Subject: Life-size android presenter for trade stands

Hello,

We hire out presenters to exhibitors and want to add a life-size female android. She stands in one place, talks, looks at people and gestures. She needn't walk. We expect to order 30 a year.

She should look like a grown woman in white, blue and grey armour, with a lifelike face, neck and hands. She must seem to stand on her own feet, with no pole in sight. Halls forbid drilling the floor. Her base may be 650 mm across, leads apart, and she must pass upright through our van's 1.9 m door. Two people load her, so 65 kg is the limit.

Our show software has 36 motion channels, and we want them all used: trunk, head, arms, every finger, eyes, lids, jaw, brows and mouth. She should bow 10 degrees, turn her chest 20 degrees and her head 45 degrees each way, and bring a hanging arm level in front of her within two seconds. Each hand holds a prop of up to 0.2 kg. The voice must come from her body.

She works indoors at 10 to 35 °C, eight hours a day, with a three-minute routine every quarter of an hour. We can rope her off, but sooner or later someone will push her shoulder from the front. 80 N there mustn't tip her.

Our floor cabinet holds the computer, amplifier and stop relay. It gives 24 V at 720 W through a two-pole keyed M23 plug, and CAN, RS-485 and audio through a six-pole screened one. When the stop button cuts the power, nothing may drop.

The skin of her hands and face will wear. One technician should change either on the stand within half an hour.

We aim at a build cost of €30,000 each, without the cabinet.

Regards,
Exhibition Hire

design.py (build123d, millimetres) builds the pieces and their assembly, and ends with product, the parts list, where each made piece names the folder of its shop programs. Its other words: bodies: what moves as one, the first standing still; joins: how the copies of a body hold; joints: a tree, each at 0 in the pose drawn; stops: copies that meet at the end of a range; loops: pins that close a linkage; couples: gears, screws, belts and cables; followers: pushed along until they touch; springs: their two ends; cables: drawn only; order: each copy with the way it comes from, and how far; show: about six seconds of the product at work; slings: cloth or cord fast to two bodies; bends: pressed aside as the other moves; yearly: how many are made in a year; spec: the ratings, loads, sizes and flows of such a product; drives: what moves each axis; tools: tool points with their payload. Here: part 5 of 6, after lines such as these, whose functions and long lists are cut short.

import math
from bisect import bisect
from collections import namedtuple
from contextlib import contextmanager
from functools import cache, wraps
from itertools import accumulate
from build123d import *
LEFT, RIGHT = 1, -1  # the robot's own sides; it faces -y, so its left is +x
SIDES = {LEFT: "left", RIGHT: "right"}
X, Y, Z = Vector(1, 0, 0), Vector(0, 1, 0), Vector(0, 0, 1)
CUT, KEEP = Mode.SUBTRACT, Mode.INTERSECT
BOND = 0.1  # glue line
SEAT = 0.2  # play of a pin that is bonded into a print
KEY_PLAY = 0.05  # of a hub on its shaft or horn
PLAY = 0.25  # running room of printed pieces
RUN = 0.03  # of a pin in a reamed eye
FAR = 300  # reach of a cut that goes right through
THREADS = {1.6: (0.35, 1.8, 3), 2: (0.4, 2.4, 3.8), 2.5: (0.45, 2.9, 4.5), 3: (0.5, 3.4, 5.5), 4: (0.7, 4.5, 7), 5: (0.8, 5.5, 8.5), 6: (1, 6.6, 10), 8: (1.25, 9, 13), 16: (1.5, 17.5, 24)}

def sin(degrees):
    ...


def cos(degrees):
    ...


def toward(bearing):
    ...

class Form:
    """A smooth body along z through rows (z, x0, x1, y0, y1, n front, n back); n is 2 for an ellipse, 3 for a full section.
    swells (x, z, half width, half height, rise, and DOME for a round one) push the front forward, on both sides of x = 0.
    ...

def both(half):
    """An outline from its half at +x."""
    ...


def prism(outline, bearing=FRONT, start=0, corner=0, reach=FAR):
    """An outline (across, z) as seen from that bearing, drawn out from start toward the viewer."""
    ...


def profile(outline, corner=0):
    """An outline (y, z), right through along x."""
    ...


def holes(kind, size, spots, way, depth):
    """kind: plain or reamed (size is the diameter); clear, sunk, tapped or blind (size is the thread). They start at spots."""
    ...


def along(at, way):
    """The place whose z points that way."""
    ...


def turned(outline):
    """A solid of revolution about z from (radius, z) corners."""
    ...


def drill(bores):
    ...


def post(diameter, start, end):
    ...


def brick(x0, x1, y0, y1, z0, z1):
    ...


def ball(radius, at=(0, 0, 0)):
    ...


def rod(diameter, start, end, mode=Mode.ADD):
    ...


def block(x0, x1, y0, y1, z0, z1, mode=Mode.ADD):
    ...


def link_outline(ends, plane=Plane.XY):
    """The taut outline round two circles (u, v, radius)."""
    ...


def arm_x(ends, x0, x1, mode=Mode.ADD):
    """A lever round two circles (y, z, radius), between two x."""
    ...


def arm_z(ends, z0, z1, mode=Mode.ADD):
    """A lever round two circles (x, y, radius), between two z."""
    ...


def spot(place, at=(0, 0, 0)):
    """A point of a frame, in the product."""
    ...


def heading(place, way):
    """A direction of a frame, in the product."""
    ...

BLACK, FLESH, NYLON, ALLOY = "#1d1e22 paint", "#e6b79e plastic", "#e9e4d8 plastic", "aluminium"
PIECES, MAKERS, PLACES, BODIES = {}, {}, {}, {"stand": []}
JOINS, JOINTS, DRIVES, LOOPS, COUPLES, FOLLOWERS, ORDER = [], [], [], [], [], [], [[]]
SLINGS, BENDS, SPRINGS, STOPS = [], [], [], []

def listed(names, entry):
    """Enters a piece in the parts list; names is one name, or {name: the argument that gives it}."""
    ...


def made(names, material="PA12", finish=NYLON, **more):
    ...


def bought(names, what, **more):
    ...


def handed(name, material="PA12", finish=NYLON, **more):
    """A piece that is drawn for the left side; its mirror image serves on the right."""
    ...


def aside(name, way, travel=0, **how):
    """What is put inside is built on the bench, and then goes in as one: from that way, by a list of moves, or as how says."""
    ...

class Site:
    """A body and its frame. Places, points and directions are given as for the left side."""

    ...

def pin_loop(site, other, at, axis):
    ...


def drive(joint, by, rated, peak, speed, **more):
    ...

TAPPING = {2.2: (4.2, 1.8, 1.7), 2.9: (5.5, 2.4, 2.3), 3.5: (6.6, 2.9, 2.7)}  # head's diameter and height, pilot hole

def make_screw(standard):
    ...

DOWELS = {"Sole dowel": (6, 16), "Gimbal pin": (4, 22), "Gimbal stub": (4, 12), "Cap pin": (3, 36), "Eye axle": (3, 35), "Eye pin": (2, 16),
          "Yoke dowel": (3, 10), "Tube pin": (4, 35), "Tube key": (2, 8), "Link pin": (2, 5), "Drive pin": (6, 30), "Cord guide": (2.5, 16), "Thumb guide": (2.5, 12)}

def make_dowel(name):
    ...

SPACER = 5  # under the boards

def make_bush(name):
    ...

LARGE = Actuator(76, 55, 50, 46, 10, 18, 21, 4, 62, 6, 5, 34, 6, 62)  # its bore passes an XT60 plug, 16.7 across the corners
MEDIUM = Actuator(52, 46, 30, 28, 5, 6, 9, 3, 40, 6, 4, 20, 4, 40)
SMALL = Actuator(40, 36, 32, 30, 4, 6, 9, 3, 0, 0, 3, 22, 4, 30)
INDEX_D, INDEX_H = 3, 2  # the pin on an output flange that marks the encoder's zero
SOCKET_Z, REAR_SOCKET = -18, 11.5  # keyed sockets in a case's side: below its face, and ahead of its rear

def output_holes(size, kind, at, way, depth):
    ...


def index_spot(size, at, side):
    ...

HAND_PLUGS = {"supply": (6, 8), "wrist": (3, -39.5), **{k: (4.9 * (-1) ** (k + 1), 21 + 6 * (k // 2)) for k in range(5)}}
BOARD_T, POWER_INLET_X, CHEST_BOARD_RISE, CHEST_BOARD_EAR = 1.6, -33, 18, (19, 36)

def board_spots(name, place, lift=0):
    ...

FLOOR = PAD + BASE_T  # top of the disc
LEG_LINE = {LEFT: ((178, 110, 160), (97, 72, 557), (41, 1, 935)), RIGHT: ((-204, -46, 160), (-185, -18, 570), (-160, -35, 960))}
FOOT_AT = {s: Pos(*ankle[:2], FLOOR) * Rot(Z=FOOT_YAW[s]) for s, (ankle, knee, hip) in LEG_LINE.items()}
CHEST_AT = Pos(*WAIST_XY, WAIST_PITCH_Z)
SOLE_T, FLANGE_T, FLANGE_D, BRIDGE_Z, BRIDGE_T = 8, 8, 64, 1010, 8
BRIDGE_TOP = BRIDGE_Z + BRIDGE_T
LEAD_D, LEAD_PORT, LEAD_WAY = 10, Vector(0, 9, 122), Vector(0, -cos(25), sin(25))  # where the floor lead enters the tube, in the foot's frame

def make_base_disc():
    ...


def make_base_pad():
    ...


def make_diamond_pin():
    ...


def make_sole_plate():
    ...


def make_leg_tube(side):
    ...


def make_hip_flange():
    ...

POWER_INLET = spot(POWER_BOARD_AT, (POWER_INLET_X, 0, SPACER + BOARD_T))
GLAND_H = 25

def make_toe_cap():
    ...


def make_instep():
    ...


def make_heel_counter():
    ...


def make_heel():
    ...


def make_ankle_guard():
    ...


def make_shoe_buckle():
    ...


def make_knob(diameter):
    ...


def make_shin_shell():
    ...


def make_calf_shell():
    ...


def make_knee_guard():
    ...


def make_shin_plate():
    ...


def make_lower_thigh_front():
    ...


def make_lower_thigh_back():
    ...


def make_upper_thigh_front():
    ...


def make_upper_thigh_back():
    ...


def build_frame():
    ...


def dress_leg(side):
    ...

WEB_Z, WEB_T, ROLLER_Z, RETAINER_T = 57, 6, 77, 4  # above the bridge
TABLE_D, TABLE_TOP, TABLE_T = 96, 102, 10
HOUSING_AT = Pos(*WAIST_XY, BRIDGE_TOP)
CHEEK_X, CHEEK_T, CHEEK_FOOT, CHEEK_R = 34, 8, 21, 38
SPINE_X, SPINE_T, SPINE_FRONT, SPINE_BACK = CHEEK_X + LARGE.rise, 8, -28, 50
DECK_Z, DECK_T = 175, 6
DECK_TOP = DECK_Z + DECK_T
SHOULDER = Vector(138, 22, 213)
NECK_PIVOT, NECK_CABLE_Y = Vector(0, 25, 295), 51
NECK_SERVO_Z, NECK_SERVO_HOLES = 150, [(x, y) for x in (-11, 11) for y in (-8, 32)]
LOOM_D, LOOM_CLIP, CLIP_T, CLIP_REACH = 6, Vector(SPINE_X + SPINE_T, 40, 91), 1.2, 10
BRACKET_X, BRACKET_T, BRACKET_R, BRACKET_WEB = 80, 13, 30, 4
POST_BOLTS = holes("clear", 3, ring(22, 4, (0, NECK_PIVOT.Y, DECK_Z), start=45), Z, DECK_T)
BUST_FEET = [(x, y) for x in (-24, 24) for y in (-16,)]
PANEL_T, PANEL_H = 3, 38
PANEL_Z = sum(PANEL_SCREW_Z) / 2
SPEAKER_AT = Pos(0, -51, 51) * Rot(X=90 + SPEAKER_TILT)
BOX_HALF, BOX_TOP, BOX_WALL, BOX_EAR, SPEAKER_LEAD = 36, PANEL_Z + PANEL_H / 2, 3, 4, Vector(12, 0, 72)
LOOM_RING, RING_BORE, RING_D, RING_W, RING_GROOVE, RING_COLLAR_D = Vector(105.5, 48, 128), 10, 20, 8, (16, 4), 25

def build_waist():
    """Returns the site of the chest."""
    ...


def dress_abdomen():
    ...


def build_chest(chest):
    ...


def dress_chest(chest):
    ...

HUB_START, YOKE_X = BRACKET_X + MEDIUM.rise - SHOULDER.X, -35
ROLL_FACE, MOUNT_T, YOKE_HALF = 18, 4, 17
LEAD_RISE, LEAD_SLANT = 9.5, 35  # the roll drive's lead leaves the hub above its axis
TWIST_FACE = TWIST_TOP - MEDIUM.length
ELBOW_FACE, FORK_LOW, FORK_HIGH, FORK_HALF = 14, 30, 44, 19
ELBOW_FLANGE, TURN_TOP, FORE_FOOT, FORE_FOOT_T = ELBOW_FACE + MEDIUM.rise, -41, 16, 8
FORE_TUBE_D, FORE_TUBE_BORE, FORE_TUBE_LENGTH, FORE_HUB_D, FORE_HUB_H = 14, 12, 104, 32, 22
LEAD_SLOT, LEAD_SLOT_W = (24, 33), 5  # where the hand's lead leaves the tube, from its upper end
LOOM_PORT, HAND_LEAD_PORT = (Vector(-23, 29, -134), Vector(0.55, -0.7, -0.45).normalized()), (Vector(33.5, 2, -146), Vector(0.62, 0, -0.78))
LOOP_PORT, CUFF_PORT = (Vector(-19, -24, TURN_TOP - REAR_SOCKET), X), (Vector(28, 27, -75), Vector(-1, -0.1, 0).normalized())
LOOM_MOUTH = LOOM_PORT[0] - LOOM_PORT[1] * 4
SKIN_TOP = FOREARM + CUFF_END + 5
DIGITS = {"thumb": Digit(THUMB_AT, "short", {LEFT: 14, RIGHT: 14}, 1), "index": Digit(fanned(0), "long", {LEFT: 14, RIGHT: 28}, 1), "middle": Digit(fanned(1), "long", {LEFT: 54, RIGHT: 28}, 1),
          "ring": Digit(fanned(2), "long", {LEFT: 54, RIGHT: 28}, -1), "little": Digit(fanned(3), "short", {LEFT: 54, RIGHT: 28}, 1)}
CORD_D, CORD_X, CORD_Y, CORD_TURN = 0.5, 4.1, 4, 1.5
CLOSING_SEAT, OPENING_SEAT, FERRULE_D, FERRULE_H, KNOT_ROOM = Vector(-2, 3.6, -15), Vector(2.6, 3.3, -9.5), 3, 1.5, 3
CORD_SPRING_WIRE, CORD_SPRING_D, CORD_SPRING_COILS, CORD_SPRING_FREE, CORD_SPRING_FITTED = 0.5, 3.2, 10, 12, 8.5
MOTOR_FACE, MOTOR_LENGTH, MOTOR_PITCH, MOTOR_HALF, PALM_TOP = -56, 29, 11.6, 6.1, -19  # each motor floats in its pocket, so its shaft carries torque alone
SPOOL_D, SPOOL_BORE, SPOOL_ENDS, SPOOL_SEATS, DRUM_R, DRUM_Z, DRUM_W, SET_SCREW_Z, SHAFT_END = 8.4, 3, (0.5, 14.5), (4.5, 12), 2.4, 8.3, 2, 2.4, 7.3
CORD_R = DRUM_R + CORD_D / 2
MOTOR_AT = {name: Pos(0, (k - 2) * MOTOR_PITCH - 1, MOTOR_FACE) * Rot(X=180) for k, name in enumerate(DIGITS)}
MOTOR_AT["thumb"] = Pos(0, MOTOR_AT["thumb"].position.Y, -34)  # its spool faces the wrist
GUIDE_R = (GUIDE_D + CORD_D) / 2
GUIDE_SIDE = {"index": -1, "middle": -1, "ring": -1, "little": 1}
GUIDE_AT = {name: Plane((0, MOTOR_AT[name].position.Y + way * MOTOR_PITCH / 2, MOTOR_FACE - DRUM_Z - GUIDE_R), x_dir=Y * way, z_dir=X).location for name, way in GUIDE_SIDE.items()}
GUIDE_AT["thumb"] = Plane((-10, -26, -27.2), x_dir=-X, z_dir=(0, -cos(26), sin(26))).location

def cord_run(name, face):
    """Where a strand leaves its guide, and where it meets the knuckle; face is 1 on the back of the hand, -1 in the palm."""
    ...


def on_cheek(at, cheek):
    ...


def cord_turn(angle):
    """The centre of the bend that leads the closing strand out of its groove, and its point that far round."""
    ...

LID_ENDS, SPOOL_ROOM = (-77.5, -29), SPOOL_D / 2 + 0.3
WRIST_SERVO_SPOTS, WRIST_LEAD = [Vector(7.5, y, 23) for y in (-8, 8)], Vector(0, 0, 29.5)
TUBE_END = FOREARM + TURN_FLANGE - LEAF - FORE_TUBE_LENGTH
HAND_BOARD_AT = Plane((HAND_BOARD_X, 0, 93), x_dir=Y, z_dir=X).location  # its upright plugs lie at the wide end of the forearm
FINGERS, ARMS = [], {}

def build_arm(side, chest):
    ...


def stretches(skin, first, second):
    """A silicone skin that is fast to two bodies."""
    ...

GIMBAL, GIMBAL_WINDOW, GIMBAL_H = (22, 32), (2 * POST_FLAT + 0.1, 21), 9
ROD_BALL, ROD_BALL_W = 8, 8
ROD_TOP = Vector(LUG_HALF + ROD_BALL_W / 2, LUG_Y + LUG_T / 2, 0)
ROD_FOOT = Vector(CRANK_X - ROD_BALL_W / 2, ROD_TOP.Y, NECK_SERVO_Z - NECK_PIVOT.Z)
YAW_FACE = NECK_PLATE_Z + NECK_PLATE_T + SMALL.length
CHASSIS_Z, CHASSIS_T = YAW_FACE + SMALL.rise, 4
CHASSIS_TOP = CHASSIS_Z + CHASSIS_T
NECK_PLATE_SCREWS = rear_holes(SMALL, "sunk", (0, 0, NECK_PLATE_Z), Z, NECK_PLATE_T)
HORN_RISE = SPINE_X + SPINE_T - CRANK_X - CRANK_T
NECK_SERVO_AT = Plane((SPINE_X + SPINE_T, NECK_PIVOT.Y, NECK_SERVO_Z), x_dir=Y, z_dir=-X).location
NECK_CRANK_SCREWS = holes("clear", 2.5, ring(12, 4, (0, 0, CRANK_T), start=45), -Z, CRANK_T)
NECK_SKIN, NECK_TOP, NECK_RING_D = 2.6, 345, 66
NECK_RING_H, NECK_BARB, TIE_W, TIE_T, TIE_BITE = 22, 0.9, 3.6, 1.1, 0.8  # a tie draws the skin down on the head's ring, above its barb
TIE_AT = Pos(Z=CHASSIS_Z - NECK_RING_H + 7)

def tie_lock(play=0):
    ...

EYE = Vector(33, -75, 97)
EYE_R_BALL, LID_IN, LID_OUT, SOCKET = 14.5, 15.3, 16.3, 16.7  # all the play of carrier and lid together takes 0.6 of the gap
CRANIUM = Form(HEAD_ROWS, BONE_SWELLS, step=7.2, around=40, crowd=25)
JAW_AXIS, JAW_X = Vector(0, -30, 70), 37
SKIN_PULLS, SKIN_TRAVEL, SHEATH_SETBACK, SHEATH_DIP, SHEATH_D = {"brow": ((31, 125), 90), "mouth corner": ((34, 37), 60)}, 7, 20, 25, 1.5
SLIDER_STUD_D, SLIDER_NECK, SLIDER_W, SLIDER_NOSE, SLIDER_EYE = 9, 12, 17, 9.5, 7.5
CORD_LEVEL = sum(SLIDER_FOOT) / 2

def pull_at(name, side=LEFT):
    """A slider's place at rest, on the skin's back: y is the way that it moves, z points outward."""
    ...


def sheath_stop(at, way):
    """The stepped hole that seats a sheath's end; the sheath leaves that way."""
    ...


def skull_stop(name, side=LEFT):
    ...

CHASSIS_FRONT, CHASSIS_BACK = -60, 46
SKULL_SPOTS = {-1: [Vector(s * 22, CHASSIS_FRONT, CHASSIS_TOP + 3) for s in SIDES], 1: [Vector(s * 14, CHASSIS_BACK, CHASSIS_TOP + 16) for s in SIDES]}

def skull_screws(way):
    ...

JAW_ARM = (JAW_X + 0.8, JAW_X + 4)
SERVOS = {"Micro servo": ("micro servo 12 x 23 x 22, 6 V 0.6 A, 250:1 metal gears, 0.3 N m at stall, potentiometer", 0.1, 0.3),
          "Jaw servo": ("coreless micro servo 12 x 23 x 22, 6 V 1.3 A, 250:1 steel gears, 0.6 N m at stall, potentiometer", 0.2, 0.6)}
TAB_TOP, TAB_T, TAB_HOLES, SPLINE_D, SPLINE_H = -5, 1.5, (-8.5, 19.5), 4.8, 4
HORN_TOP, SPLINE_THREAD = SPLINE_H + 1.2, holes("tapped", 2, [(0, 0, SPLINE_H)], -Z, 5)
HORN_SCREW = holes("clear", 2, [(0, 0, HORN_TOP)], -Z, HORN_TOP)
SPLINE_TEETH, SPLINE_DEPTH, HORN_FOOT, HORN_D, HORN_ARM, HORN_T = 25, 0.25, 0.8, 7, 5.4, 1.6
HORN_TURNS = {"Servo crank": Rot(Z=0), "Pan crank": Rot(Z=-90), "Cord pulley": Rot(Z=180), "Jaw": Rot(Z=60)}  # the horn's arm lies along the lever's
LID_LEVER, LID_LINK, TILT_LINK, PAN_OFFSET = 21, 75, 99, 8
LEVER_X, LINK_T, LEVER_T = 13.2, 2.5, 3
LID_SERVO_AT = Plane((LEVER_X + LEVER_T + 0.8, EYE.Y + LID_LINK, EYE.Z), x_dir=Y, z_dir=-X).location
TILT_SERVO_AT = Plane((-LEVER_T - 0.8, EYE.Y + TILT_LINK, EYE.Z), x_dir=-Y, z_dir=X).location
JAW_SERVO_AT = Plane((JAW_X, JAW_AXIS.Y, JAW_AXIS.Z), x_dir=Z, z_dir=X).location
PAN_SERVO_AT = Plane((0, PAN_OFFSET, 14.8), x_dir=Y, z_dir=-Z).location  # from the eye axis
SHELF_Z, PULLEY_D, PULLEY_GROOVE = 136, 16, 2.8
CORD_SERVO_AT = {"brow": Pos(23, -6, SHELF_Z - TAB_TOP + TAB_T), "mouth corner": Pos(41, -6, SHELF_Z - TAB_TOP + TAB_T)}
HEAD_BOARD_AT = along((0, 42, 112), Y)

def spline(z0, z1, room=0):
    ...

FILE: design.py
def horn_body(room=0):
    arm = Solid.extrude(link_outline([(0, 0, 2.4 + room), (0, HORN_ARM, 1.6 + room)], Plane.XY.offset(HORN_FOOT)), Z * (HORN_T + room))
    return post(HORN_D + 2 * room, (0, 0, HORN_FOOT), (0, 0, SPLINE_H)) + arm


@bought("Servo horn", f"aluminium servo horn, {SPLINE_TEETH} teeth on {SPLINE_D} mm, one short arm", material="aluminium", finish=ALLOY)
def make_servo_horn():
    with BuildPart() as horn:
        add(horn_body())
        add(spline(0, HORN_TOP, KEY_PLAY / 2), mode=CUT)
    return horn.part


def horn_hub(place):
    """A hub with a pocket for a servo's horn, and a floor for the screw that holds both on the spline."""
    add(post(HORN_D + 2.6, (0, 0, HORN_FOOT), (0, 0, HORN_TOP)).moved(place))
    add([horn_body(KEY_PLAY).moved(place), post(THREADS[2][1], (0, 0, 0), (0, 0, HORN_TOP)).moved(place)], mode=CUT)


def chassis_stop(name, side=LEFT):
    """Where a pull's sheath ends ahead of its pulley."""
    at = CORD_SERVO_AT[name].position
    return Vector(side * (at.X + PULLEY_D / 2), at.Y - 14, at.Z + PULLEY_GROOVE)


def servo_seat(place, under=False):
    """The wall that a micro servo's tabs are screwed to, on their shaft side or under them."""
    z0, z1 = (TAB_TOP - TAB_T - 5.5, TAB_TOP - TAB_T) if under else (TAB_TOP, 0)
    add(brick(-8.5, 8.5, -12, 23, z0, z1).moved(place))
    add([brick(-6.15, 6.15, -6.15, 17.15, -23, 0.5).moved(place), *(post(TAPPING[2.2][2], (0, y, z0), (0, y, z1)).moved(place) for y in TAB_HOLES)], mode=CUT)


def mirrored(place):
    return Site("", side=RIGHT).place(place)


CHASSIS_SCREWS = output_holes(SMALL, "clear", (0, 0, CHASSIS_TOP), -Z, CHASSIS_T)
# The eye carrier is clamped on the axle, which turns in two reamed lugs; each lid turns on one of its ends, kept there by a rim that runs behind a hook on the lug.
EYE_LUG, AXLE_D, LID_RIM_D, LID_RIM_T = (3.7, 7.7), DOWELS["Eye axle"][0], 11, 1.5
AXLE_HOLE = holes("reamed", AXLE_D + RUN, [(EYE_LUG[1], EYE.Y, EYE.Z)], -X, 2 * EYE_LUG[1])
HEAD_PORT, HEAD_PORT_D = Vector(-16.5, 18, CHASSIS_TOP), 11.5  # passes the head's lead with its plug


@made("Head chassis")
def make_head_chassis():
    wall, groove, floor = Plane(LID_SERVO_AT).origin, LID_RIM_T + PLAY + BOND, -LID_RIM_D / 2 - PLAY
    hook = [(0, floor), (groove, floor), (groove, floor + 1.9), (groove + 2, floor + 1.9), (groove + 2, floor - 2), (0, floor - 4)]
    with BuildPart() as chassis:
        with BuildSketch(Plane.XY.offset(CHASSIS_Z)):
            Polygon(*both([(9, EYE.Y - 5), (9, CHASSIS_FRONT), (28, CHASSIS_FRONT), (JAW_X, -52), (JAW_X, 24), (22, CHASSIS_BACK)]), align=None)
        extrude(amount=CHASSIS_T)
        r = NECK_RING_D / 2
        add(turned([(r - 2.5, 0), (r - 1, 0), (r + NECK_BARB, 4), (r + NECK_BARB, 5), (r, 5), (r, NECK_RING_H), (r - 2.5, NECK_RING_H)]).moved(Pos(Z=CHASSIS_Z - NECK_RING_H)))
        add(brick(-6, 6, r + NECK_SKIN + 1.5, r + NECK_SKIN + 4.5, TIE_AT.position.Z - 3.5, CHASSIS_Z) - tie_lock(KEY_PLAY).moved(TIE_AT))  # an eye for the tie's lock, so the tie turns with the head
        for side in SIDES:
            block(side * EYE_LUG[0], side * EYE_LUG[1], EYE.Y - 5, EYE.Y + 5, CHASSIS_TOP, EYE.Z)
            rod(10, (side * EYE_LUG[0], EYE.Y, EYE.Z), (side * EYE_LUG[1], EYE.Y, EYE.Z))
            add(prism([(side * (EYE_LUG[1] + x), EYE.Z + z) for x, z in hook], start=-EYE.Y - 3, reach=3 - EYE.Y))
            block(side * wall.X, side * (wall.X + 5), wall.Y - 8.5, wall.Y + 8.5, CHASSIS_TOP, SHELF_Z - 24)
            block(side * 11, side * 16.5, wall.Y - 8.5, wall.Y + 8.5, EYE.Z + 8, SHELF_Z)
            block(side * 16, side * (wall.X + 5), wall.Y - 8.5, wall.Y + 8.5, EYE.Z + 8, EYE.Z + 15)
            block(side * 17, side * 27, CHASSIS_FRONT, CHASSIS_FRONT + 7.5, CHASSIS_TOP, CHASSIS_TOP + 8)
            for name, place in CORD_SERVO_AT.items():
                servo_seat(place if side == LEFT else mirrored(place), under=True)
                stop = chassis_stop(name, side)
                block(stop.X - 3, stop.X + 3, stop.Y - 3, stop.Y + 2.6, SHELF_Z - 5.5, stop.Z + 2.5)
                drill(sheath_stop(stop, -Y))
            block(side * 31, side * 33, -18, 17, SHELF_Z - 5.5, SHELF_Z)
            servo_seat(LID_SERVO_AT if side == LEFT else mirrored(LID_SERVO_AT))
        block(-LEVER_T - 5.8, -LEVER_T - 0.8, EYE.Y + TILT_LINK - 8.5, EYE.Y + TILT_LINK + 8.5, CHASSIS_TOP, EYE.Z - 20)
        servo_seat(TILT_SERVO_AT)
        servo_seat(JAW_SERVO_AT)
        block(-JAW_X, -JAW_X + 6, JAW_AXIS.Y - 6, JAW_AXIS.Y + 6, CHASSIS_TOP, JAW_AXIS.Z + 6)
        block(JAW_X - 5, JAW_X, JAW_AXIS.Y - 22, JAW_AXIS.Y + 12, CHASSIS_TOP, JAW_AXIS.Z - 7)
        block(-20, 20, 39, CHASSIS_BACK, CHASSIS_TOP, CHASSIS_TOP + 22)
        block(-29, 29, 39, 42, CHASSIS_TOP + 18, 133)
        block(-7, 7, 38, FAR, EYE.Z - LID_LEVER - 5, FAR, CUT)  # the tilt link passes here on its way in
        for at in board_spots("Head board", HEAD_BOARD_AT):
            rod(7, at - Y * 6, at + Y * 3)
        drill(holes("plain", TAPPING[2.9][2], board_spots("Head board", HEAD_BOARD_AT, 3), -Y, 9) + holes("plain", 22, [(0, 43, 112)], -Y, 5))
        drill(CHASSIS_SCREWS + holes("plain", SMALL.spigot + 0.1, [(0, 0, CHASSIS_TOP)], -Z, CHASSIS_T) + AXLE_HOLE + holes("plain", 3 + SEAT, [JAW_AXIS - X * 25], -X, 20))
        drill(holes("plain", HEAD_PORT_D, [HEAD_PORT], -Z, CHASSIS_T) + holes("plain", INDEX_D + 0.1, [index_spot(SMALL, (0, 0, CHASSIS_TOP), Y)], -Z, CHASSIS_T))
        drill([b for way in (-1, 1) for b in holes("plain", TAPPING[2.9][2], SKULL_SPOTS[way], Y * -way, 8)])
    return chassis.part


# The eye mechanism's origin is midway between the eye centres.
PAN_LEVER, BAR_Z = 21, 8.25
PIVOT_HOLE, PIN_SEAT = 2 + SEAT, 6.65
HUB_CLAMP_SCREW = holes("clear", 2, [(0, -3.2, 5)], -Z, 5)
EYE_PIVOTS = holes("reamed", DOWELS["Eye pin"][0] + RUN, [(s * EYE.X, 0, 3) for s in SIDES], -Z, 6)


@made("Eye carrier")
def make_eye_carrier():
    with BuildPart() as carrier:
        block(PLAY - EYE_LUG[0], EYE_LUG[0] - PLAY, -6, PAN_OFFSET + 4, -5, 5)
        block(PLAY - EYE_LUG[0], EYE_LUG[0] - PLAY, -6, 2, -8.5, 0)
        rod(9, (0, PAN_LEVER + PAN_OFFSET, -3), (0, PAN_LEVER + PAN_OFFSET, 3))
        block(-3, 3, 0, 34, -3, 3)
        block(-EYE.X - 2.5, EYE.X + 2.5, 22, 28, -3, 3)
        for side in SIDES:
            arm_z([(side * EYE.X, 0, 3), (side * EYE.X, 25, 2.5)], -3, 3)
        arm_x([(0, 0, 4), (0, -LID_LEVER, 3)], -LEVER_T, 0)
        block(-6, 6, 34, 38, -3, 19.8)
        block(-3, 3, 30, 35, -3, 3)
        block(-6, 6, PAN_OFFSET + 8, 38, 15.3, 19.8)
        servo_seat(PAN_SERVO_AT)
        add([brick(-9, 9, -9, 0, -AXLE_D / 2, AXLE_D / 2), brick(-9, 9, 0, 5, -0.4, 0.4)], mode=CUT)  # it slides onto the axle, and a screw draws the slit shut
        drill(HUB_CLAMP_SCREW + holes("plain", TAPPING[2.2][2], [HUB_CLAMP_SCREW[0].at], -Z, 14) + holes("plain", 4.2, [(0, PAN_OFFSET, 6), (0, PAN_LEVER + PAN_OFFSET, 6)], -Z, 11))
        drill(holes("plain", AXLE_D, [(-9, 0, 0)], X, 18) + holes("plain", PIVOT_HOLE, [(-9, 0, -LID_LEVER)], X, 18) + EYE_PIVOTS)
    return carrier.part


IRIS_D, IRIS_Y = 15, -11.5


@made("Eyeball", "resin", "#f4f1ee plastic")
def make_eyeball():
    with BuildPart() as eye:
        add(ball(EYE_R_BALL))
        arm_z([(0, 8, 4), (0, PAN_LEVER, 3)], BAR_Z - PLAY - 3, BAR_Z - PLAY)
        with BuildSketch(Plane.XY.offset(-3 - PLAY)):
            Circle(4)
            Polygon((-3.3, -2.2), (3.3, -2.2), (18, 18), (-18, 18), align=None)
        extrude(amount=6 + 2 * PLAY, mode=CUT)
        drill(holes("plain", PIVOT_HOLE, [(0, 0, 20)], -Z, 28) + holes("plain", PIVOT_HOLE, [(0, PAN_LEVER, 20)], -Z, 20) + holes("plain", IRIS_D + BOND, [(0, IRIS_Y, 0)], -Y, 9))
    return eye.part


@made("Iris", "resin", "#2c1a14 plastic")
def make_iris():
    with BuildPart() as iris:
        rod(IRIS_D, (0, IRIS_Y, 0), (0, -20, 0))
        add(ball(EYE_R_BALL), mode=KEEP)
    return iris.part


@made("Pan bar")
def make_pan_bar():
    with BuildPart() as bar:
        arm_z([(-EYE.X, PAN_LEVER, 3), (EYE.X, PAN_LEVER, 3)], BAR_Z, BAR_Z + LINK_T)
        arm_z([(0, PAN_LEVER, 3), (0, PAN_LEVER + PAN_OFFSET, 3)], BAR_Z, BAR_Z + LINK_T)
        drill(holes("plain", 2 + PLAY, [(-EYE.X, PAN_LEVER, 20), (EYE.X, PAN_LEVER, 20), (0, PAN_LEVER + PAN_OFFSET, 20)], -Z, 20))
    return bar.part


CRANK_TIPS = {"Servo crank": (0, LID_LEVER), "Pan crank": (PAN_LEVER, 0)}


@made({name: name for name in CRANK_TIPS}, "resin")
def make_crank(name):
    tip = CRANK_TIPS[name]
    with BuildPart() as crank:
        arm_z([(0, 0, 4.6), (*tip, 3)], HORN_FOOT, HORN_FOOT + LEVER_T)
        horn_hub(HORN_TURNS[name])
        drill(holes("plain", PIVOT_HOLE, [(*tip, 0)], Z, 9))
    return crank.part


@made({"Lid link": LID_LINK, "Tilt link": TILT_LINK})
def make_link(length):
    with BuildPart() as link:
        arm_x([(0, 0, 2.6), (length, 0, 2.6)], -LINK_T / 2, LINK_T / 2)
        drill(holes("plain", 2 + PLAY, [(-5, y, 0) for y in (0, length)], X, 10))
    return link.part


@listed({"Pivot pin": (2, 6), "Jaw pin": (3, 10)}, lambda _, size: {"bought": "headed steel pin %g x %g" % size, "material": "steel", "finish": "steel"})
def make_headed_pin(size):
    d, length = size
    with BuildPart() as pin:
        add(turned([(0, -length), (d / 2 - 0.2, -length), (d / 2, 0.2 - length), (d / 2, 0), (d * 0.9, 0), (d * 0.9, 0.6), (0, 0.6)]))
    return pin.part


LID_EDGE, LID_SPAN = 19, 62  # degrees above the line of sight, when open


def lid_bore(side=LEFT):
    return holes("reamed", AXLE_D + RUN, [X * side * (EYE_LUG[1] + PLAY)], X * side, 12)


def lid_sector(first, last):
    return profile([(0, 0), *((-40 * cos(a), 40 * sin(a)) for a in (first, (first + last) / 2, last))])


@handed("Eyelid", "resin", FLESH)
def make_eyelid():
    with BuildPart() as lid:
        start, sector = EYE_LUG[1] + PLAY, lid_sector(LID_EDGE, LID_EDGE + LID_SPAN)
        add(ball(LID_OUT, (EYE.X, 0, 0)) & sector)
        add(turned([(0, LEVER_X + 1), (4, LEVER_X + 1), (8.5, EYE.X - 13.5), (0, EYE.X - 13.5)]).moved(along((0, 0, 0), X)) & sector)  # a web from the boss to the shell
        rod(7, X * start, X * (EYE.X - 14))
        rod(LID_RIM_D, X * start, X * (start + LID_RIM_T))
        arm_x([(0, 0, 3.5), (0, -LID_LEVER, 3)], LEVER_X, LEVER_X + LEVER_T)
        add(ball(LID_IN, (EYE.X, 0, 0)), mode=CUT)
        drill(lid_bore() + holes("plain", AXLE_D + PLAY, [X * EYE.X], X, 20) + holes("plain", PIVOT_HOLE, [(0, 0, -LID_LEVER)], X, 20))
    return lid.part


@bought("Lash strip", "false eyelash strip, 22 mm", material="fabric", finish="#15100f plastic")
def make_lash_strip():
    with BuildPart() as lashes:
        add(ball(LID_OUT + 4.5) & lid_sector(LID_EDGE - 8, LID_EDGE + 1) & prism(both([(11, 2), (11, 3.2), (6, 5.8), (2, 6.8)])))
        add(ball(LID_OUT + 0.05), mode=CUT)
    return lashes.part


@made("Cord pulley", "resin")
def make_cord_pulley():
    r = PULLEY_D / 2
    with BuildPart() as pulley:
        add(turned([(0, 0.8), (r + 0.8, 0.8), (r + 0.8, 1.6), (r - 0.3, PULLEY_GROOVE), (r + 0.8, 4), (r + 0.8, 4.8), (0, 4.8)]))
        horn_hub(HORN_TURNS["Cord pulley"])
        drill(holes("plain", 1.5, [(0, 6, 0)], Z, 9))
    return pulley.part


STRANDS = 26
WIG = Form([(-14, -66, 66, -66, 62, 2.5), (-6, -78, 78, -75, 74, 2.5), (28, -92, 92, -87, 88, 2.6, 2.3), (75, -98, 98, -96, 97, 2.5, 2.2), (122, -95, 95, -109, 98, 2.35, 2.2), (160, -83, 83, -105, 91),
            (195, -60, 60, -80, 68), (216, -31, 31, -46, 33), (222, -6, 6, -14, 2)], step=20, around=4 * STRANDS, ripple=lambda a: 1 + 0.007 * cos(STRANDS * a) + 0.004 * cos(11 * a))
HAIR_ROOM = Form([(-30, -52, 52, -110, 48), (20, -60, 60, -110, 58), (70, -66, 66, -110, 68), (110, -62, 62, -104, 66), (124, -56, 56, -96, 60)])


@bought("Wig", "bob wig of synthetic fibre on a net cap", material="fabric", finish="#9a93ab plastic", grams=160)
def make_wig():
    with BuildPart() as wig:
        add(WIG.solid())
        add(CRANIUM.solid(2 * BOND), mode=CUT)
        rod(44, (0, -7, 180), (0, -7, 200), CUT)
        add(HAIR_ROOM.solid(), mode=CUT)
        add(prism(both([(0, -20), (36, -20), (42, 6), (54, 40), (58, 80), (55, 122), (30, 126), (0, 127)][1:-1]), start=30), mode=CUT)
    return wig.part


def micro_servo(site, joint, speed, place, lever, crank=None, under=False, limits=None, body=None, name="Micro servo"):
    """Fits the servo that drives a joint, directly or by a crank of that name; returns the site of its output."""
    seat = site.moved(place)
    out = body.moved(body.at.inverse() * seat.at) if body else seat.hinge(crank or joint, crank or joint, (0, 0, 0), Z, 0, limits)
    drive(joint, seat.motor(name, Location(), (out, HORN_TURNS[lever]), Z if under else -Z, 20 if under else 10), *SERVOS[name][1:], speed)
    seat.screws("TAPPING 2.2x6.5", holes("plain", 2.3, [(0, y, TAB_TOP if under else TAB_TOP - TAB_T) for y in TAB_HOLES], -Z if under else Z, 0))
    return out


def fit_lever(out, name, way=Z):
    out.put("Servo horn", way, 4, HORN_TURNS[name])
    lever = out.put(name, way, 4)
    out.screws("ISO4762 M2x5", HORN_SCREW)
    return lever


def fit_neck_drive(side):
    """A servo with its crank and pushrod, on a spine plate. The two together nod the head, and against each other tilt it."""
    word, (joint, other) = SIDES[side], ("neck pitch", "neck roll")[::side]
    seat = Site("chest", CHEST_AT, side).moved(NECK_SERVO_AT)
    horn = seat.hinge(f"{word} neck crank", f"{word} neck crank", (0, 0, 0), Z)
    drive(joint, seat.motor("Neck servo", Location(), (horn, Location()), -Z, 20), 2.5, 6, 60, **{"with": other})
    seat.screws("ISO4762 M2.5x12", holes("clear", 2.5, [(x, y, SPINE_T) for x, y in NECK_SERVO_HOLES], -Z, 0))
    crank = horn.moved(Pos(Z=HORN_RISE))
    crank.put("Neck crank", Z, 10, over=Rot(Z=180))
    crank.screws("ISO4762 M2.5x8", NECK_CRANK_SCREWS)
    link, low, high = (Site(body, CHEST_AT * Pos(NECK_PIVOT), side) for body in (f"{word} pushrod", horn.body, "neck"))
    up = (ROD_TOP - ROD_FOOT).normalized()
    link.step([link.copy("Pushrod", along(ROD_FOOT, up)), low.copy("Pushrod ball", Pos(ROD_FOOT)), high.copy("Pushrod ball", Pos(ROD_TOP))], -X, 15)
    low.screws("ISO4762 M3x12", holes("clear", 3, [ROD_FOOT - X * ROD_BALL_W / 2], X, 0))
    JOINTS.append({"name": f"{word} pushrod", "type": "ball", "on": horn.body, "moves": link.body, "at": link.point(ROD_FOOT), "axis": link.way(X), "range": {"tilt": [-12, 12], "lean": [-12, 12], "turn": [-45, 45]}})


def build_neck(chest):
    """Returns the site of the head."""
    base = chest.moved(Pos(NECK_PIVOT))
    gimbal = base.hinge("neck pitch", "neck gimbal", (0, 0, 0), X, 0, (-20, 20))
    neck = gimbal.hinge("neck roll", "neck", (0, 0, 0), Y, 0, (-15, 15))
    head = neck.hinge("neck yaw", "head", (0, 0, YAW_FACE), Z, 0, (-50, 50)).moved(Pos(Z=-YAW_FACE))
    base.put("Neck post", Z, 10)
    chest.screws("ISO4762 M3x12", POST_BOLTS)
    frame = gimbal.put("Neck gimbal", Z, 20)
    gimbal.put("Gimbal pin", X, 25, along((-GIMBAL[0] / 2, 0, 0), X), press=frame)
    with aside("neck yaw drive", Z, 20):
        neck.put("Neck plate", Z)
        drive("neck yaw", neck.motor("Twist actuator", Pos(Z=YAW_FACE), (head, Pos(Z=YAW_FACE)), Z, 10), 1.5, 3, 90)
        neck.screws("ISO10642 M3x10", NECK_PLATE_SCREWS)
    for way in (Y, -Y):
        gimbal.put("Gimbal stub", way, 15, along(way * GIMBAL_WINDOW[1] / 2, way), press=frame)
    for side, word in SIDES.items():
        high = Site(neck.body, base.at, side)
        high.screws("ISO4762 M3x14", holes("clear", 3, [ROD_TOP + X * ROD_BALL_W / 2], -X, 0))
        LOOPS.append({"type": "ball", "between": [f"{word} pushrod", neck.body], "at": high.point(ROD_TOP)})
    return head


def build_eyes(head):
    """The carrier with both eyes and their pan drive; returns its site, its copy and the tilt link."""
    carrier = head.moved(Pos(0, EYE.Y, EYE.Z)).hinge("eye tilt", "eye carrier", (0, 0, 0), X, 0, (-20, 20))
    frame, balls = carrier.put("Eye carrier", Z), {}
    for side, word in SIDES.items():
        eye = carrier.hinge("eye pan" if side == LEFT else "right eye", f"{word} eye", (side * EYE.X, 0, 0), Z, 0, (-30, 30))
        white = eye.put("Eyeball", -Y, 30)
        eye.put("Eye pin", Z, 25, Pos(Z=-8), glue=white)
        eye.put("Iris", -Y, 5, glue=white)
        balls[side] = (eye, white)
    bar = balls[LEFT][0].hinge("pan bar", "pan bar", (0, PAN_LEVER, BAR_Z), Z).moved(Pos(-EYE.X, -PAN_LEVER, -BAR_Z))
    horn = micro_servo(carrier, "eye pan", 300, PAN_SERVO_AT, "Pan crank", "pan crank")
    crank = fit_lever(horn, "Pan crank")
    bar.put("Pan bar", X, 90)
    for eye, white in balls.values():
        eye.put("Pivot pin", Z, 8, Pos(0, PAN_LEVER, BAR_Z + LINK_T + 0.15), glue=white)
    horn.put("Pivot pin", Z, 22, Pos(PAN_LEVER, 0, PIN_SEAT), glue=crank)
    pin_loop(bar, balls[RIGHT][0], (-EYE.X, PAN_LEVER, BAR_Z), Z)
    pin_loop(bar, horn, (0, PAN_LEVER + PAN_OFFSET, BAR_Z), Z)
    tilt = carrier.hinge("tilt link", "tilt link", (PLAY + LINK_T / 2, 0, -LID_LEVER), X)
    tilt.put("Tilt link", X, 5)
    carrier.put("Pivot pin", X, 8, along((PIN_SEAT - 0.8 - LEVER_T, 0, -LID_LEVER), X), glue=frame)
    return carrier, frame, tilt


def build_head(head, neck_skin):
    chassis = head.put("Head chassis", Z, 50, press=neck_skin)
    head.screws("ISO4762 M3x10", CHASSIS_SCREWS)
    tie = head.copy("Neck tie", TIE_AT)
    head.step([tie], None, in_place="tied")
    JOINS.append([tie, neck_skin, "clamp"])
    jaw = head.hinge("jaw", "jaw", JAW_AXIS, X, 0, (0, 15)).moved(Pos(-JAW_AXIS))
    with aside("lower jaw", head.way(-Y), 70):
        bone = jaw.put("Jaw", Z)
        jaw.put("Lower teeth", Y, 5, glue=bone)
        jaw.put("Servo horn", -X, 5, JAW_SERVO_AT * HORN_TURNS["Jaw"])
    micro_servo(head, "jaw", 150, JAW_SERVO_AT, "Jaw", body=jaw, name="Jaw servo").screws("ISO4762 M2x5", HORN_SCREW)
    head.put("Jaw pin", -X, 12, along(JAW_AXIS - X * (JAW_ARM[1] + PLAY), -X), glue=chassis)

    halves, cranks, links = {word: Site("head", head.at, side) for side, word in SIDES.items()}, {}, {}
    for joint, site, place, speed in (("eye tilt", head, TILT_SERVO_AT, 300), *((f"{word} lid", half, LID_SERVO_AT, 400) for word, half in halves.items())):
        horn = micro_servo(site, joint, speed, place, "Servo crank", joint + " crank")
        cranks[joint] = (horn, fit_lever(horn, "Servo crank", [Z * 6, Y * -70]))
    for word, half in halves.items():
        lid = half.moved(Pos(0, EYE.Y, EYE.Z)).hinge(f"{word} lid", f"{word} lid", (EYE_LUG[1] + 3, 0, 0), X, 0, (0, 45)).moved(Pos(X=-EYE_LUG[1] - 3))
        link = lid.hinge(f"{word} lid link", f"{word} lid link", (LEVER_X - PLAY - LINK_T / 2, 0, -LID_LEVER), X)
        with aside(f"{word} eyelid", lid.way(-Y), 90):
            shell = lid.put("Eyelid", Z)
            lid.put("Lash strip", -Y, 5, Pos(X=EYE.X), glue=shell)
            link.put("Lid link", -X, 5)
            lid.put("Pivot pin", -X, 8, along((LEVER_X + LEVER_T + 0.8 - PIN_SEAT, 0, -LID_LEVER), -X), glue=shell)
        links[f"{word} lid"] = (link, LID_LINK)
    axle = Site("eye carrier", head.at).put("Eye axle", X, 70, along((-DOWELS["Eye axle"][1] / 2, EYE.Y, EYE.Z), X))
    with aside("eyes", [head.way(Y * 14), head.way(X * 3.6), head.way(Z * 90)]):
        carrier, frame, tilt = build_eyes(head)
    carrier.screws("TAPPING 2.2x13", HUB_CLAMP_SCREW)
    JOINS.append([frame, axle, "clamp"])
    links["eye tilt"] = (tilt, TILT_LINK)
    for joint, (horn, crank) in cranks.items():
        horn.put("Pivot pin", Z, 6.5, Pos(0, LID_LEVER, PIN_SEAT), glue=crank)
        pin_loop(links[joint][0], horn, (0, links[joint][1], 0), X)

    for word, half in halves.items():
        for name, place in CORD_SERVO_AT.items():
            stroke = round(math.degrees(2 * SKIN_TRAVEL / PULLEY_D))
            fit_lever(micro_servo(half, f"{word} {name}", 200, place, "Cord pulley", under=True, limits=(0, stroke)), "Cord pulley")
    head.put("Head board", Y, 10, HEAD_BOARD_AT * Pos(Z=3))
    head.screws("TAPPING 2.9x9.5", holes("clear", 3, board_spots("Head board", HEAD_BOARD_AT, 3 + BOARD_T), -Y, 0))
    return jaw, bone


def dress_neck(chest, head):
    """The neck's skin goes on over the bare yaw drive, before the head; returns it."""
    former = chest.put("Bust former", Z, 150)
    chest.screws("TAPPING 2.9x13", holes("clear", 3, [(*p, DECK_Z) for p in BUST_FEET], Z, 0))
    return stretches(chest.put("Neck skin", Z, 180, snap=former), chest, head)  # the chest armour later covers its hems


def dress_head(head, jaw, bone):
    with aside("skull", head.way(-Y), 90):
        skull, sliders = head.put("Skull", Z), []
        for name, (side, word) in ((name, side) for name in SKIN_PULLS for side in SIDES.items()):
            slider = Site(f"{word} {name} slider", head.at * pull_at(name, side))
            sliders.append(slider.put("Face slider", [Y * -22, Z * 25]))
            JOINTS.append({"name": slider.body, "type": "slide", "on": head.body, "moves": slider.body, "at": slider.point(Z * CORD_LEVEL), "axis": slider.way(Y), "range": [0, SKIN_TRAVEL]})
            COUPLES.append({"follows": slider.body, "drive": f"{word} {name}", "ratio": math.radians(PULLEY_D / 2), "cable": True})
        head.put("Upper teeth", Y, 5, glue=skull)
    head.screws("TAPPING 2.9x9.5", skull_screws(-1))
    # The mask's studs are pulled through skull, sliders and jaw until their heads spring out behind; the open mouth asks 0.12 N m, or 0.7 N of each stud in the jaw.
    # The sliders' cords are tied to their pulleys before the cap goes on.
    mask = stretches(head.put("Face skin", -Y, 100, snap=[skull, bone]), head, jaw)
    BENDS.extend([mask, slider] for slider in sliders)
    cap = head.put("Cranial cap", (0, 1, 0.6), 120)
    head.screws("TAPPING 2.9x9.5", skull_screws(1))
    head.put("Wig", Z, 240, glue=cap)  # on wig tape, so it peels off


# ---------------------------------------------------------------- The figure, from the base up

build_frame()
for leg_side in SIDES:
    dress_leg(leg_side)
CHEST_SITE = build_waist()
dress_abdomen()
build_chest(CHEST_SITE)
HEAD_SITE = build_neck(CHEST_SITE)
for hand_side in SIDES:
    build_arm(hand_side, CHEST_SITE)
dress_head(HEAD_SITE, *build_head(HEAD_SITE, dress_neck(CHEST_SITE, HEAD_SITE)))
dress_chest(CHEST_SITE)


# ---------------------------------------------------------------- Cables

CABLES = []
SHEATH, CORD = "#17181b rubber", "#f0f0e8 plastic"
PLUG_D, PLUG_LENGTH = 24, 60
PLUG_AT = {"Power plug": Vector(-430, 300, PLUG_D / 2), "Data plug": Vector(-430, 340, PLUG_D / 2)}


@listed({"Power plug": "keyed circular plug M23, 2 poles, 30 A", "Data plug": "keyed circular plug M23, 6 poles and screen"}, lambda _, what: {"bought": what, "finish": "black plastic", "grams": 45})
def make_plug(what):
    r = PLUG_D / 2
    with BuildPart() as plug:
        add(turned([(0, 0), (7, 0), (8, 14), (r - 1.5, 18), (r - 1.5, 38), (r, 39), (r, PLUG_LENGTH), (r - 2, PLUG_LENGTH), (r - 2, PLUG_LENGTH - 8), (0, PLUG_LENGTH - 8)]))
    return plug.part


def cable(diameter, *through, finish=SHEATH):
    CABLES.append({"d": diameter, "finish": finish, "through": list(through)})


def wire_legs():
    stand, low = Site("stand"), LEAD_D / 2
    floor = {RIGHT: [((-320, 290, low), (1, -0.3, 0)), ((-268, 170, FLOOR + low + 3), (0.2, -1, 0.15))],
             LEFT: [((-275, 340, low), (1, 0.25, 0)), ((-175, 424, low), (1, 0.9, 0)), ((-60, 476, low), X), ((25, 405, low), (0.5, -1, 0)), ((72, 280, FLOOR + low), (0.5, -1, 0.1))]}
    gripped = BRIDGE_TOP + GLAND_H
    over_bridge = {RIGHT: [((-143, -55, gripped + 24), (1, -1.2, 0)), ((-126, -76, gripped), -Z), ((-126, -78, BRIDGE_Z), -Z), ((-120, -60, POWER_INLET.Z - 27), (0.2, 1, -0.7)), (POWER_INLET - Z * 31, Y)],
                   LEFT: [((56, -21, gripped + 20), (0.45, -1, 0)), ((62, -50, gripped - 4), -Z), ((62, -54, BRIDGE_Z + 2), -Z), ((30, -62, BRIDGE_Z - 20), (-1, -0.2, 0)), ((-50, -72, BRIDGE_Z - 20), -X), ((-70, -57, BRIDGE_Z - 18), (-0.3, 1, 0))]}
    for side, name in ((RIGHT, "Power plug"), (LEFT, "Data plug")):
        foot, (ankle, knee, hip) = Site("stand", FOOT_AT[side]), map(Vector, LEG_LINE[side])
        stand.put(name, Z, 30, along(PLUG_AT[name], -X))
        shin, thigh, top = (knee - ankle).normalized(), (hip - knee).normalized(), stand.via((hip.X, hip.Y, gripped), Z)
        cable(LEAD_D, stand.via(PLUG_AT[name], X), *(stand.via(*p) for p in floor[side]), foot.via(LEAD_PORT - LEAD_WAY * 56, LEAD_WAY), foot.via(LEAD_PORT, LEAD_WAY), stand.via(ankle + shin * 60, shin),
              stand.via(knee - shin * 30, shin), stand.via(knee + thigh * 30, thigh), stand.via(hip - thigh * 20, thigh), stand.via((hip.X, hip.Y, BRIDGE_Z - 8), Z), top)
        cable(5, top, *(stand.via(*p) for p in over_bridge[side]))  # the cores, side by side out of their jacket


CHEST_BOARD_FACE = SPINE_BACK + PANEL_T + SPACER + BOARD_T
# Where the leads leave a mated plug: off the board, and below the socket's middle. The back shell is 19 mm off the board's lower edge, where the plugs lie flat, and 27 or more off each upright VH plug.
MATED = {"angled XT60": (4.2, 25), "angled VH": (4.3, 10), "VH": (16.5, 0), "XH": (9.8, 0), "PH": (8, 0)}
# The chest board's plugs, toward the left and upward from its middle; those that come in pairs are given for the left
CHEST_PLUGS = {"trunk": ("angled XT60", -9, -38.7), "data": ("PH", -28, -44), "waist": ("angled VH", 10, -39.7), "speaker": ("PH", 0, -18), "neck servo": ("XH", 35.5, -27), "hand": ("XH", 35.5, -11.5),
               "arm": ("VH", 34.5, 14), "shoulder": ("VH", 27, 42.5), "neck yaw": ("XH", 8, 44), "head": ("XH", -8, 44)}


def from_board(site, name, way):
    series, x, y = CHEST_PLUGS[name]
    off, below = MATED[series]
    return site.via((x, CHEST_BOARD_FACE + off, PANEL_Z + CHEST_BOARD_RISE + y - below), way)


def round_axis(site, radius, bearing, z, turn, climb=0):
    """A point of a lead that runs round the site's z, with the bearings (1) or against them (-1)."""
    return site.via(toward(bearing) * radius + Z * z, toward(bearing + 90) * turn + Z * climb)


# Slack for bowing and nodding: the trunk loom and the waist's lead bow to either side behind the pitch drive, the two neck leads backward over the deck
TRUNK_BOW, WAIST_BOW, NECK_BOW = 30, 32, 19

def wire_trunk(chest, head):
    housing, table, fork = Site("stand", HOUSING_AT), Site("waist", HOUSING_AT), Site("waist", CHEST_AT)
    cable(4, housing.via((-12, 12, -BRIDGE_T - 16), X), housing.via((12.5, 2, -BRIDGE_T), Z), housing.via((13, 0, WEB_Z - LARGE.length + 4), Z))
    low, high = housing.via((-24, -9, -BRIDGE_T - 24), (1, 0.4, 0)), chest.via((-15, 60, 20), (0.25, 0.25, 1))
    cable(3.5, housing.via((-38, 26, -BRIDGE_T - 18), (0, -1, -0.3)), low)  # the trunk loom's data cores have plugs of their own
    cable(3.5, high, chest.via((-24, 70, 46), (-0.4, 0.15, 1)), from_board(chest, "data", (0, -0.6, 1)))
    cable(8, low, housing.via((0, 0, 0), Z), housing.via((0, 0, WEB_Z), Z), table.via((0, 0, TABLE_TOP - 8), Z), table.via((-TRUNK_BOW / 2, 20, TABLE_TOP + 21), (-0.7, 1, 0.2)), fork.via((-TRUNK_BOW, 50, -20), Z), high)
    cable(7, high, from_board(chest, "trunk", Z))
    cable(4, from_board(chest, "waist", -Z), chest.via((WAIST_BOW, 64, 20), (0, -0.2, -1)), fork.via((CHEEK_X + SOCKET_Z, LARGE.d / 2 - 3, 0), -Y))
    cable(3, from_board(chest, "speaker", (1, 0.3, -0.6)), chest.via((23, 71, 66), (0, -0.2, -1)), chest.via((23, 58, 52), -Y), chest.via((16, 30, 64), (-0.2, -1, 0.5)), chest.via(SPEAKER_LEAD + Y * 3, -Y),
          chest.via(SPEAKER_LEAD - Y * 6, -Y), chest.moved(SPEAKER_AT).via((12, 0, -22), Z))
    for side in SIDES:
        half = Site("chest", CHEST_AT, side)
        cable(3, from_board(half, "neck servo", X), half.via((68, 52, 84), (0.2, -1, 0.2)), half.via((SPINE_X + SPINE_T + 22, NECK_PIVOT.Y, NECK_SERVO_Z - 31), Z))
        cable(4, from_board(half, "shoulder", (1, 0, 1)), half.via((BRACKET_X + SOCKET_Z, 68, 196), Z), half.via((BRACKET_X + SOCKET_Z, SHOULDER.Y + MEDIUM.d / 2 - 3, SHOULDER.Z), -Y))
    neck = Site("neck", head.at)

    def up_the_neck(name, x):
        return [from_board(chest, name, (0, -1, 0.8)), chest.via((x, NECK_CABLE_Y, DECK_Z - 1), Z), chest.via((x, NECK_CABLE_Y, DECK_TOP + 4), Z), chest.via((x, NECK_CABLE_Y + NECK_BOW, 215), Z), chest.via((4 * x, NECK_CABLE_Y, 262), Z)]

    cable(3.5, *up_the_neck("neck yaw", 2), neck.via((2, 27, 4), Z), neck.via((0, SMALL.d / 2 + 2, YAW_FACE - SMALL.length + REAR_SOCKET), (0, -0.3, 1)))
    # The head's lead rolls in a loop between the yaw drive and the head's ring, and rises through the chassis to its board.
    cable(3.5, *up_the_neck("head", -2), neck.via((-3, 27, 6), Z), round_axis(neck, 25, 222, 19.5, 1), round_axis(neck, 25, 265, 19, 1), round_axis(neck, 25, 305, 19, 1), round_axis(neck, 25, 333, 31, 0, 1),
          round_axis(head, 25, 305, 43, -1), round_axis(head, 25, 252, 43, -1), head.via(HEAD_PORT - Z * CHASSIS_T, Z), head.via(HEAD_PORT + Z * 4, Z), head.via((-33, 38, 82), (-0.5, 1, 0.7)),
          head.via((-33, 53, 96), (0.3, 0.5, 1)), head.via((-26, 56, 112), (0.4, 0, 1)))


# The arm loom is clipped to the spine and gripped in the sleeve. Between them it hangs in a loop inside the back shell, which pays out through the ring as the arm rises.
LOOM_LOOP_Z = {LEFT: 36, RIGHT: 9}  # the bottom of the loop, as the arms stand; 325 mm are free, and the raised arm takes 310
# The five finger leads lie side by side in a wave over the hand board, which pays out as the wrist bends toward the palm
WAVE_SWING, WAVE_TOP, WAVE_STEP = {LEFT: 7, RIGHT: 4}, 98, 9  # as the wrists stand; a step is a quarter wave


def finger_wave(wrist, y):
    """The points of the lead that runs y beside the middle one."""
    swing = WAVE_SWING[wrist.side]
    slant = 2 * math.degrees(math.atan(swing / WAVE_STEP))
    for k in range(5):
        lean = slant * sin(90 * k)
        yield wrist.via((16 - 0.4 * k, y * cos(lean) - swing * cos(90 * k), WAVE_TOP - k * WAVE_STEP + y * sin(lean)), (0, sin(lean), -cos(lean)))


def wire_arm(side):
    half, shoulder, upper, lower, fork, elbow, wrist, hand = ARMS[side]
    r, slant = MEDIUM.d / 2, Vector(cos(LEAD_SLANT), 0, sin(LEAD_SLANT))
    rear = BRACKET_X - MEDIUM.length
    cable(3.5, half.via((rear + REAR_SOCKET, SHOULDER.Y, SHOULDER.Z + r + 2.2), -X), half.via((rear - 3, SHOULDER.Y, SHOULDER.Z + r + 2.2), -X), half.via((rear - 17, SHOULDER.Y, SHOULDER.Z + 14), -Z),
          half.via((rear - 3, SHOULDER.Y, SHOULDER.Z), X), shoulder.via((HUB_START, 0, 0), X), shoulder.via(Vector(YOKE_X, 0, LEAD_RISE) - slant * 11, slant), shoulder.via(Vector(YOKE_X, 0, LEAD_RISE) + slant * 7, slant),
          shoulder.via((-19, -3, 21.5), (1, -0.4, 0.8)), shoulder.via((0, ROLL_FACE - MEDIUM.length + REAR_SOCKET, r + 2.2), (1, -0.8, 0)))
    port, way = LOOM_PORT
    clip, low = LOOM_CLIP + Vector(LOOM_D / 2 + CLIP_T, CLIP_REACH, 0), LOOM_LOOP_Z[side]
    split = lower.via(port + way * 7, way)
    gathered = half.via(clip + Z * 4.5, -Z)
    cable(3.5, from_board(half, "hand", (1, 0, 0.5)), half.via((55, 62, 107), (0.3, -1, 0)), gathered)
    cable(3.5, from_board(half, "arm", -Z), half.via((45, 68, 110), (1, -0.8, -0.1)), gathered)
    cable(LOOM_D, gathered, half.via(clip - Z * 4.5, -Z), half.via((clip.X + 1, clip.Y - 4, low + 20), -Z), half.via((72, 32, low), (1, -0.9, 0)),
          half.via((87, 20, low + 20), Z), half.via((86, 42, 106), (0.1, 0.4, 1)), half.via(LOOM_RING, X), lower.via(LOOM_MOUTH - way * 3, way), split)
    cable(3.5, split, lower.via((-8, 23, -156), (1, 0.2, -0.5)), lower.via((10, 24, -146), (0.2, 0, 1)), lower.via((-8, 25, -116), (-1, -0.1, 1)), upper.via((-26, 13, -92), (-0.3, -0.7, 1)), upper.via((-r - 2.2, 0, TWIST_FACE - SOCKET_Z), Z))
    rear = ELBOW_FACE - MEDIUM.length + REAR_SOCKET
    cable(3.5, split, lower.via((-21, 8, -160), (-0.2, -0.7, -1)), fork.via((-21.5, -20.5, FORK_HIGH), (0, -0.2, -1)), fork.via((-21.5, -21.5, FORK_LOW), (0, -0.1, -1)), fork.via((rear, -r - 2, 0), -Z))
    cable(6, fork.via((rear, r - 3, 0), (0, 1, -0.25)), elbow.via((-30, 56, -38), (-0.3, 0, -1)), elbow.via((-42, 26, -71), (-0.2, -1, -0.1)), elbow.via((-42, -8, -61), (0.1, -1, 0.35)), elbow.via(*LOOP_PORT),
          elbow.via(LOOP_PORT[0] + X * 17, X))
    # The hand's lead is one length from the loom to its plug on the hand board, in a spiral wrap where it passes the elbow.
    port, way = HAND_LEAD_PORT
    wrapped, bare = lower.via(port - way * 8, way), elbow.via(CUFF_PORT[0] + CUFF_PORT[1] * 16, CUFF_PORT[1])
    cable(3.5, split, lower.via((-4, 20, -136), (1, 0, 0.5)), lower.via((17, 12, -130), (1, -0.9, -0.2)), wrapped)
    cable(6, wrapped, lower.via(port + way * 6, way), fork.via((48, 10, 50), (0.1, 0.2, -1)), fork.via((54, 22, 2), (0.1, 0.1, -1)), elbow.via((60, 32, -52), (0, 0, -1)), elbow.via(CUFF_PORT[0] - CUFF_PORT[1] * 10, CUFF_PORT[1]), bare)
    crown = TURN_TOP + 10.8
    slot = wrist.via((0, side * FORE_TUBE_D / 2, TUBE_END + FORE_TUBE_LENGTH - LEAD_SLOT[1] + 3.5), (0, side, -1))
    cable(3.5, bare, elbow.via((0, 24, -62), Z), elbow.via((0, 24, TURN_TOP), Z), elbow.via((0, 12, crown), -Y), elbow.via((0, 0, TURN_TOP), -Z), wrist.via((0, 0, SKIN_TOP - 16), -Z), slot)

    def socket(name, rise):
        across, up = HAND_PLUGS[name]
        return spot(HAND_BOARD_AT, (side * across, up, BOARD_T + rise))

    inlet = socket("supply", 1)
    cable(1.4, slot, wrist.via((5, side * 18, inlet.Z + 3), (1, 0, -0.4)), wrist.via(inlet + Y * side * 3, -Y * side))  # its four cores, side by side out of their jacket
    cable(1.4, wrist.via(WRIST_LEAD, Z), wrist.via(socket("wrist", 1) - Z * 12, Z), wrist.via(socket("wrist", 1) - Z * 3, Z))  # the servo's flat lead
    for k, place in enumerate(MOTOR_AT.values()):
        y = (k - 2) * 1.6
        end = [hand.via((7, place.position.Y, z), -Z) for z in (LID_ENDS[1], -40)] if k == 0 else [hand.via((4.2, place.position.Y, MOTOR_FACE + MOTOR_LENGTH), -Z)]
        cable(1.4, wrist.via(socket(k, 7.5), -Z), *finger_wave(wrist, y), wrist.via((13.8, y, 46), -Z), wrist.via((11.2, y, 30), -Z), wrist.via((11, y, 18), -Z), hand.via((10.5, y, -8), -Z), *end)


def string_fingers():
    """Each spool draws one strand of its cord in as it pays the other out; the cord is braided polyethylene, good for 350 N."""
    for name, hand, spool, near in FINGERS:
        digit, guide = DIGITS[name], GUIDE_AT[name]
        y, out, drum = digit.cheek * CORD_Y, heading(guide, X), spot(MOTOR_AT[name], (0, 0, DRUM_Z))
        for face in SIDES:
            start, end = cord_run(name, face)
            seat = on_cheek(OPENING_SEAT if face > 0 else CLOSING_SEAT, digit.cheek)
            wrap = [near.via((CORD_X, y, -0.5), -Z)] if face > 0 else [near.via(on_cheek(cord_turn(a)[1], digit.cheek), way) for a, way in ((0, X), (95, (-0.3, 0, -1)))]
            knot = seat - Z * (FERRULE_H + CORD_SPRING_FITTED * (face > 0))
            cable(CORD_D, hand.on(spool).via(drum + (X if name in GUIDE_SIDE else -Y) * face * CORD_R, out),
                  hand.via(start + (Z - out) * GUIDE_R, out), hand.via(start, end - start), hand.via(end, end - start), *wrap, near.via(seat, -Z), near.via(knot, -Z), finish=CORD)


def wire_head(head):
    plugs = [Vector(x, 54, z) for x, z in ((4.8, 94), (26, 118), (14.4, 94), (4.8, 130), (14.4, 130))]

    def lead(site, k, place, *between):
        edge = Vector(38, 38, 96 + 4 * k)
        cable(1.5, site.via(plugs[k], edge + Y * 20 - plugs[k]), site.via(edge, -Y), *between, site.moved(place).via((0, 0, -22), Z))

    bows = {"brow": [((31, -66, 150), Y)], "mouth corner": [((47, -58, 68), (0.3, 0.5, 1)), ((52, -44, 120), Z)]}
    for side in SIDES:
        half = Site("head", head.at, side)
        lead(half, 2, LID_SERVO_AT, half.via((50, 10, 100), -Y))
        for k, (name, place) in enumerate(CORD_SERVO_AT.items()):
            lead(half, 3 + k, place, half.via((place.position.X, 8, 113), -Y))
            (at, way), stop = skull_stop(name), chassis_stop(name)
            sheath = [half.via(at, way), half.via(at + way * 4, way), *(half.via(*p) for p in bows[name]), half.via(stop - Y * 4, Y), half.via(stop, Y)]
            pulley, slider = Site(f"{SIDES[side]} {name}", head.at, side), Site(f"{SIDES[side]} {name} slider", head.at * pull_at(name, side))
            cable(0.6, slider.via((0, SLIDER_EYE, CORD_LEVEL), Y), half.via(at - way * 3.5, way), *sheath, pulley.via((stop.X, place.position.Y, stop.Z), Y), finish=CORD)
            cable(SHEATH_D, *sheath, finish=CORD)  # the cord's PTFE sheath
    right = Site("head", head.at, RIGHT)
    lead(right, 0, mirrored(TILT_SERVO_AT))
    lead(head, 1, JAW_SERVO_AT, head.via((40, -8, 80), (-0.3, -1, -0.3)), head.via((14, -15, 72), -X))
    carrier = Site("eye carrier", head.at * Pos(0, EYE.Y, EYE.Z))
    cable(1.5, head.via(plugs[0], Z), head.via((0, 54, 132), Z), head.via((0, 24, 150), -Y), head.via((0, -40, 150), -Y), carrier.moved(PAN_SERVO_AT).via((0, 0, -22), Z))


wire_legs()
wire_trunk(CHEST_SITE, HEAD_SITE)
for arm_side in SIDES:
    wire_arm(arm_side)
string_fingers()
wire_head(HEAD_SITE)


# ---------------------------------------------------------------- Assembly

if __name__ == "__main__":
    assembly = Compound(children=[
        *[at * make_base_disc() for at in PLACES["Base disc"]],  # Base disc
        *[at * make_base_pad() for at in PLACES["Base pad"]],  # Base pad
        *[at * make_dowel("Sole dowel") for at in PLACES["Sole dowel"]],  # Sole dowel
        *[at * make_diamond_pin() for at in PLACES["Diamond pin"]],  # Diamond pin
        *[at * make_leg_tube(LEFT) for at in PLACES["Leg tube left"]],  # Leg tube left
        *[at * make_sole_plate() for at in PLACES["Sole plate"]],  # Sole plate
        *[at * make_hip_flange() for at in PLACES["Hip flange"]],  # Hip flange
        *[at * make_screw("ISO10642 M8x20") for at in PLACES["Sunk screw M8x20"]],  # Sunk screw M8x20
        *[at * make_bush("Ankle bush") for at in PLACES["Ankle bush"]],  # Ankle bush
        *[at * make_leg_tube(RIGHT) for at in PLACES["Leg tube right"]],  # Leg tube right
        *[at * make_lower_thigh_front(LEFT) for at in PLACES["Lower thigh front left"]],  # Lower thigh front left
        *[at * make_lower_thigh_back(LEFT) for at in PLACES["Lower thigh back left"]],  # Lower thigh back left
        *[at * make_screw("TAPPING 2.9x13") for at in PLACES["Tapping screw 2.9x13"]],  # Tapping screw 2.9x13
        *[at * make_upper_thigh_front(LEFT) for at in PLACES["Upper thigh front left"]],  # Upper thigh front left
        *[at * make_upper_thigh_back(LEFT) for at in PLACES["Upper thigh back left"]],  # Upper thigh back left
        *[at * make_shin_shell(LEFT) for at in PLACES["Shin shell left"]],  # Shin shell left
        *[at * make_knee_guard(LEFT) for at in PLACES["Knee guard left"]],  # Knee guard left
        *[at * make_calf_shell(LEFT) for at in PLACES["Calf shell left"]],  # Calf shell left
        *[at * make_heel_counter() for at in PLACES["Heel counter"]],  # Heel counter
        *[at * make_heel() for at in PLACES["Heel"]],  # Heel
        *[at * make_instep() for at in PLACES["Instep"]],  # Instep
        *[at * make_toe_cap() for at in PLACES["Toe cap"]],  # Toe cap
        *[at * make_shoe_buckle() for at in PLACES["Shoe buckle"]],  # Shoe buckle
        *[at * make_ankle_guard() for at in PLACES["Ankle guard"]],  # Ankle guard
        *[at * make_knob(36) for at in PLACES["Ankle disc"]],  # Ankle disc
        *[at * make_shin_plate(LEFT) for at in PLACES["Shin plate left"]],  # Shin plate left
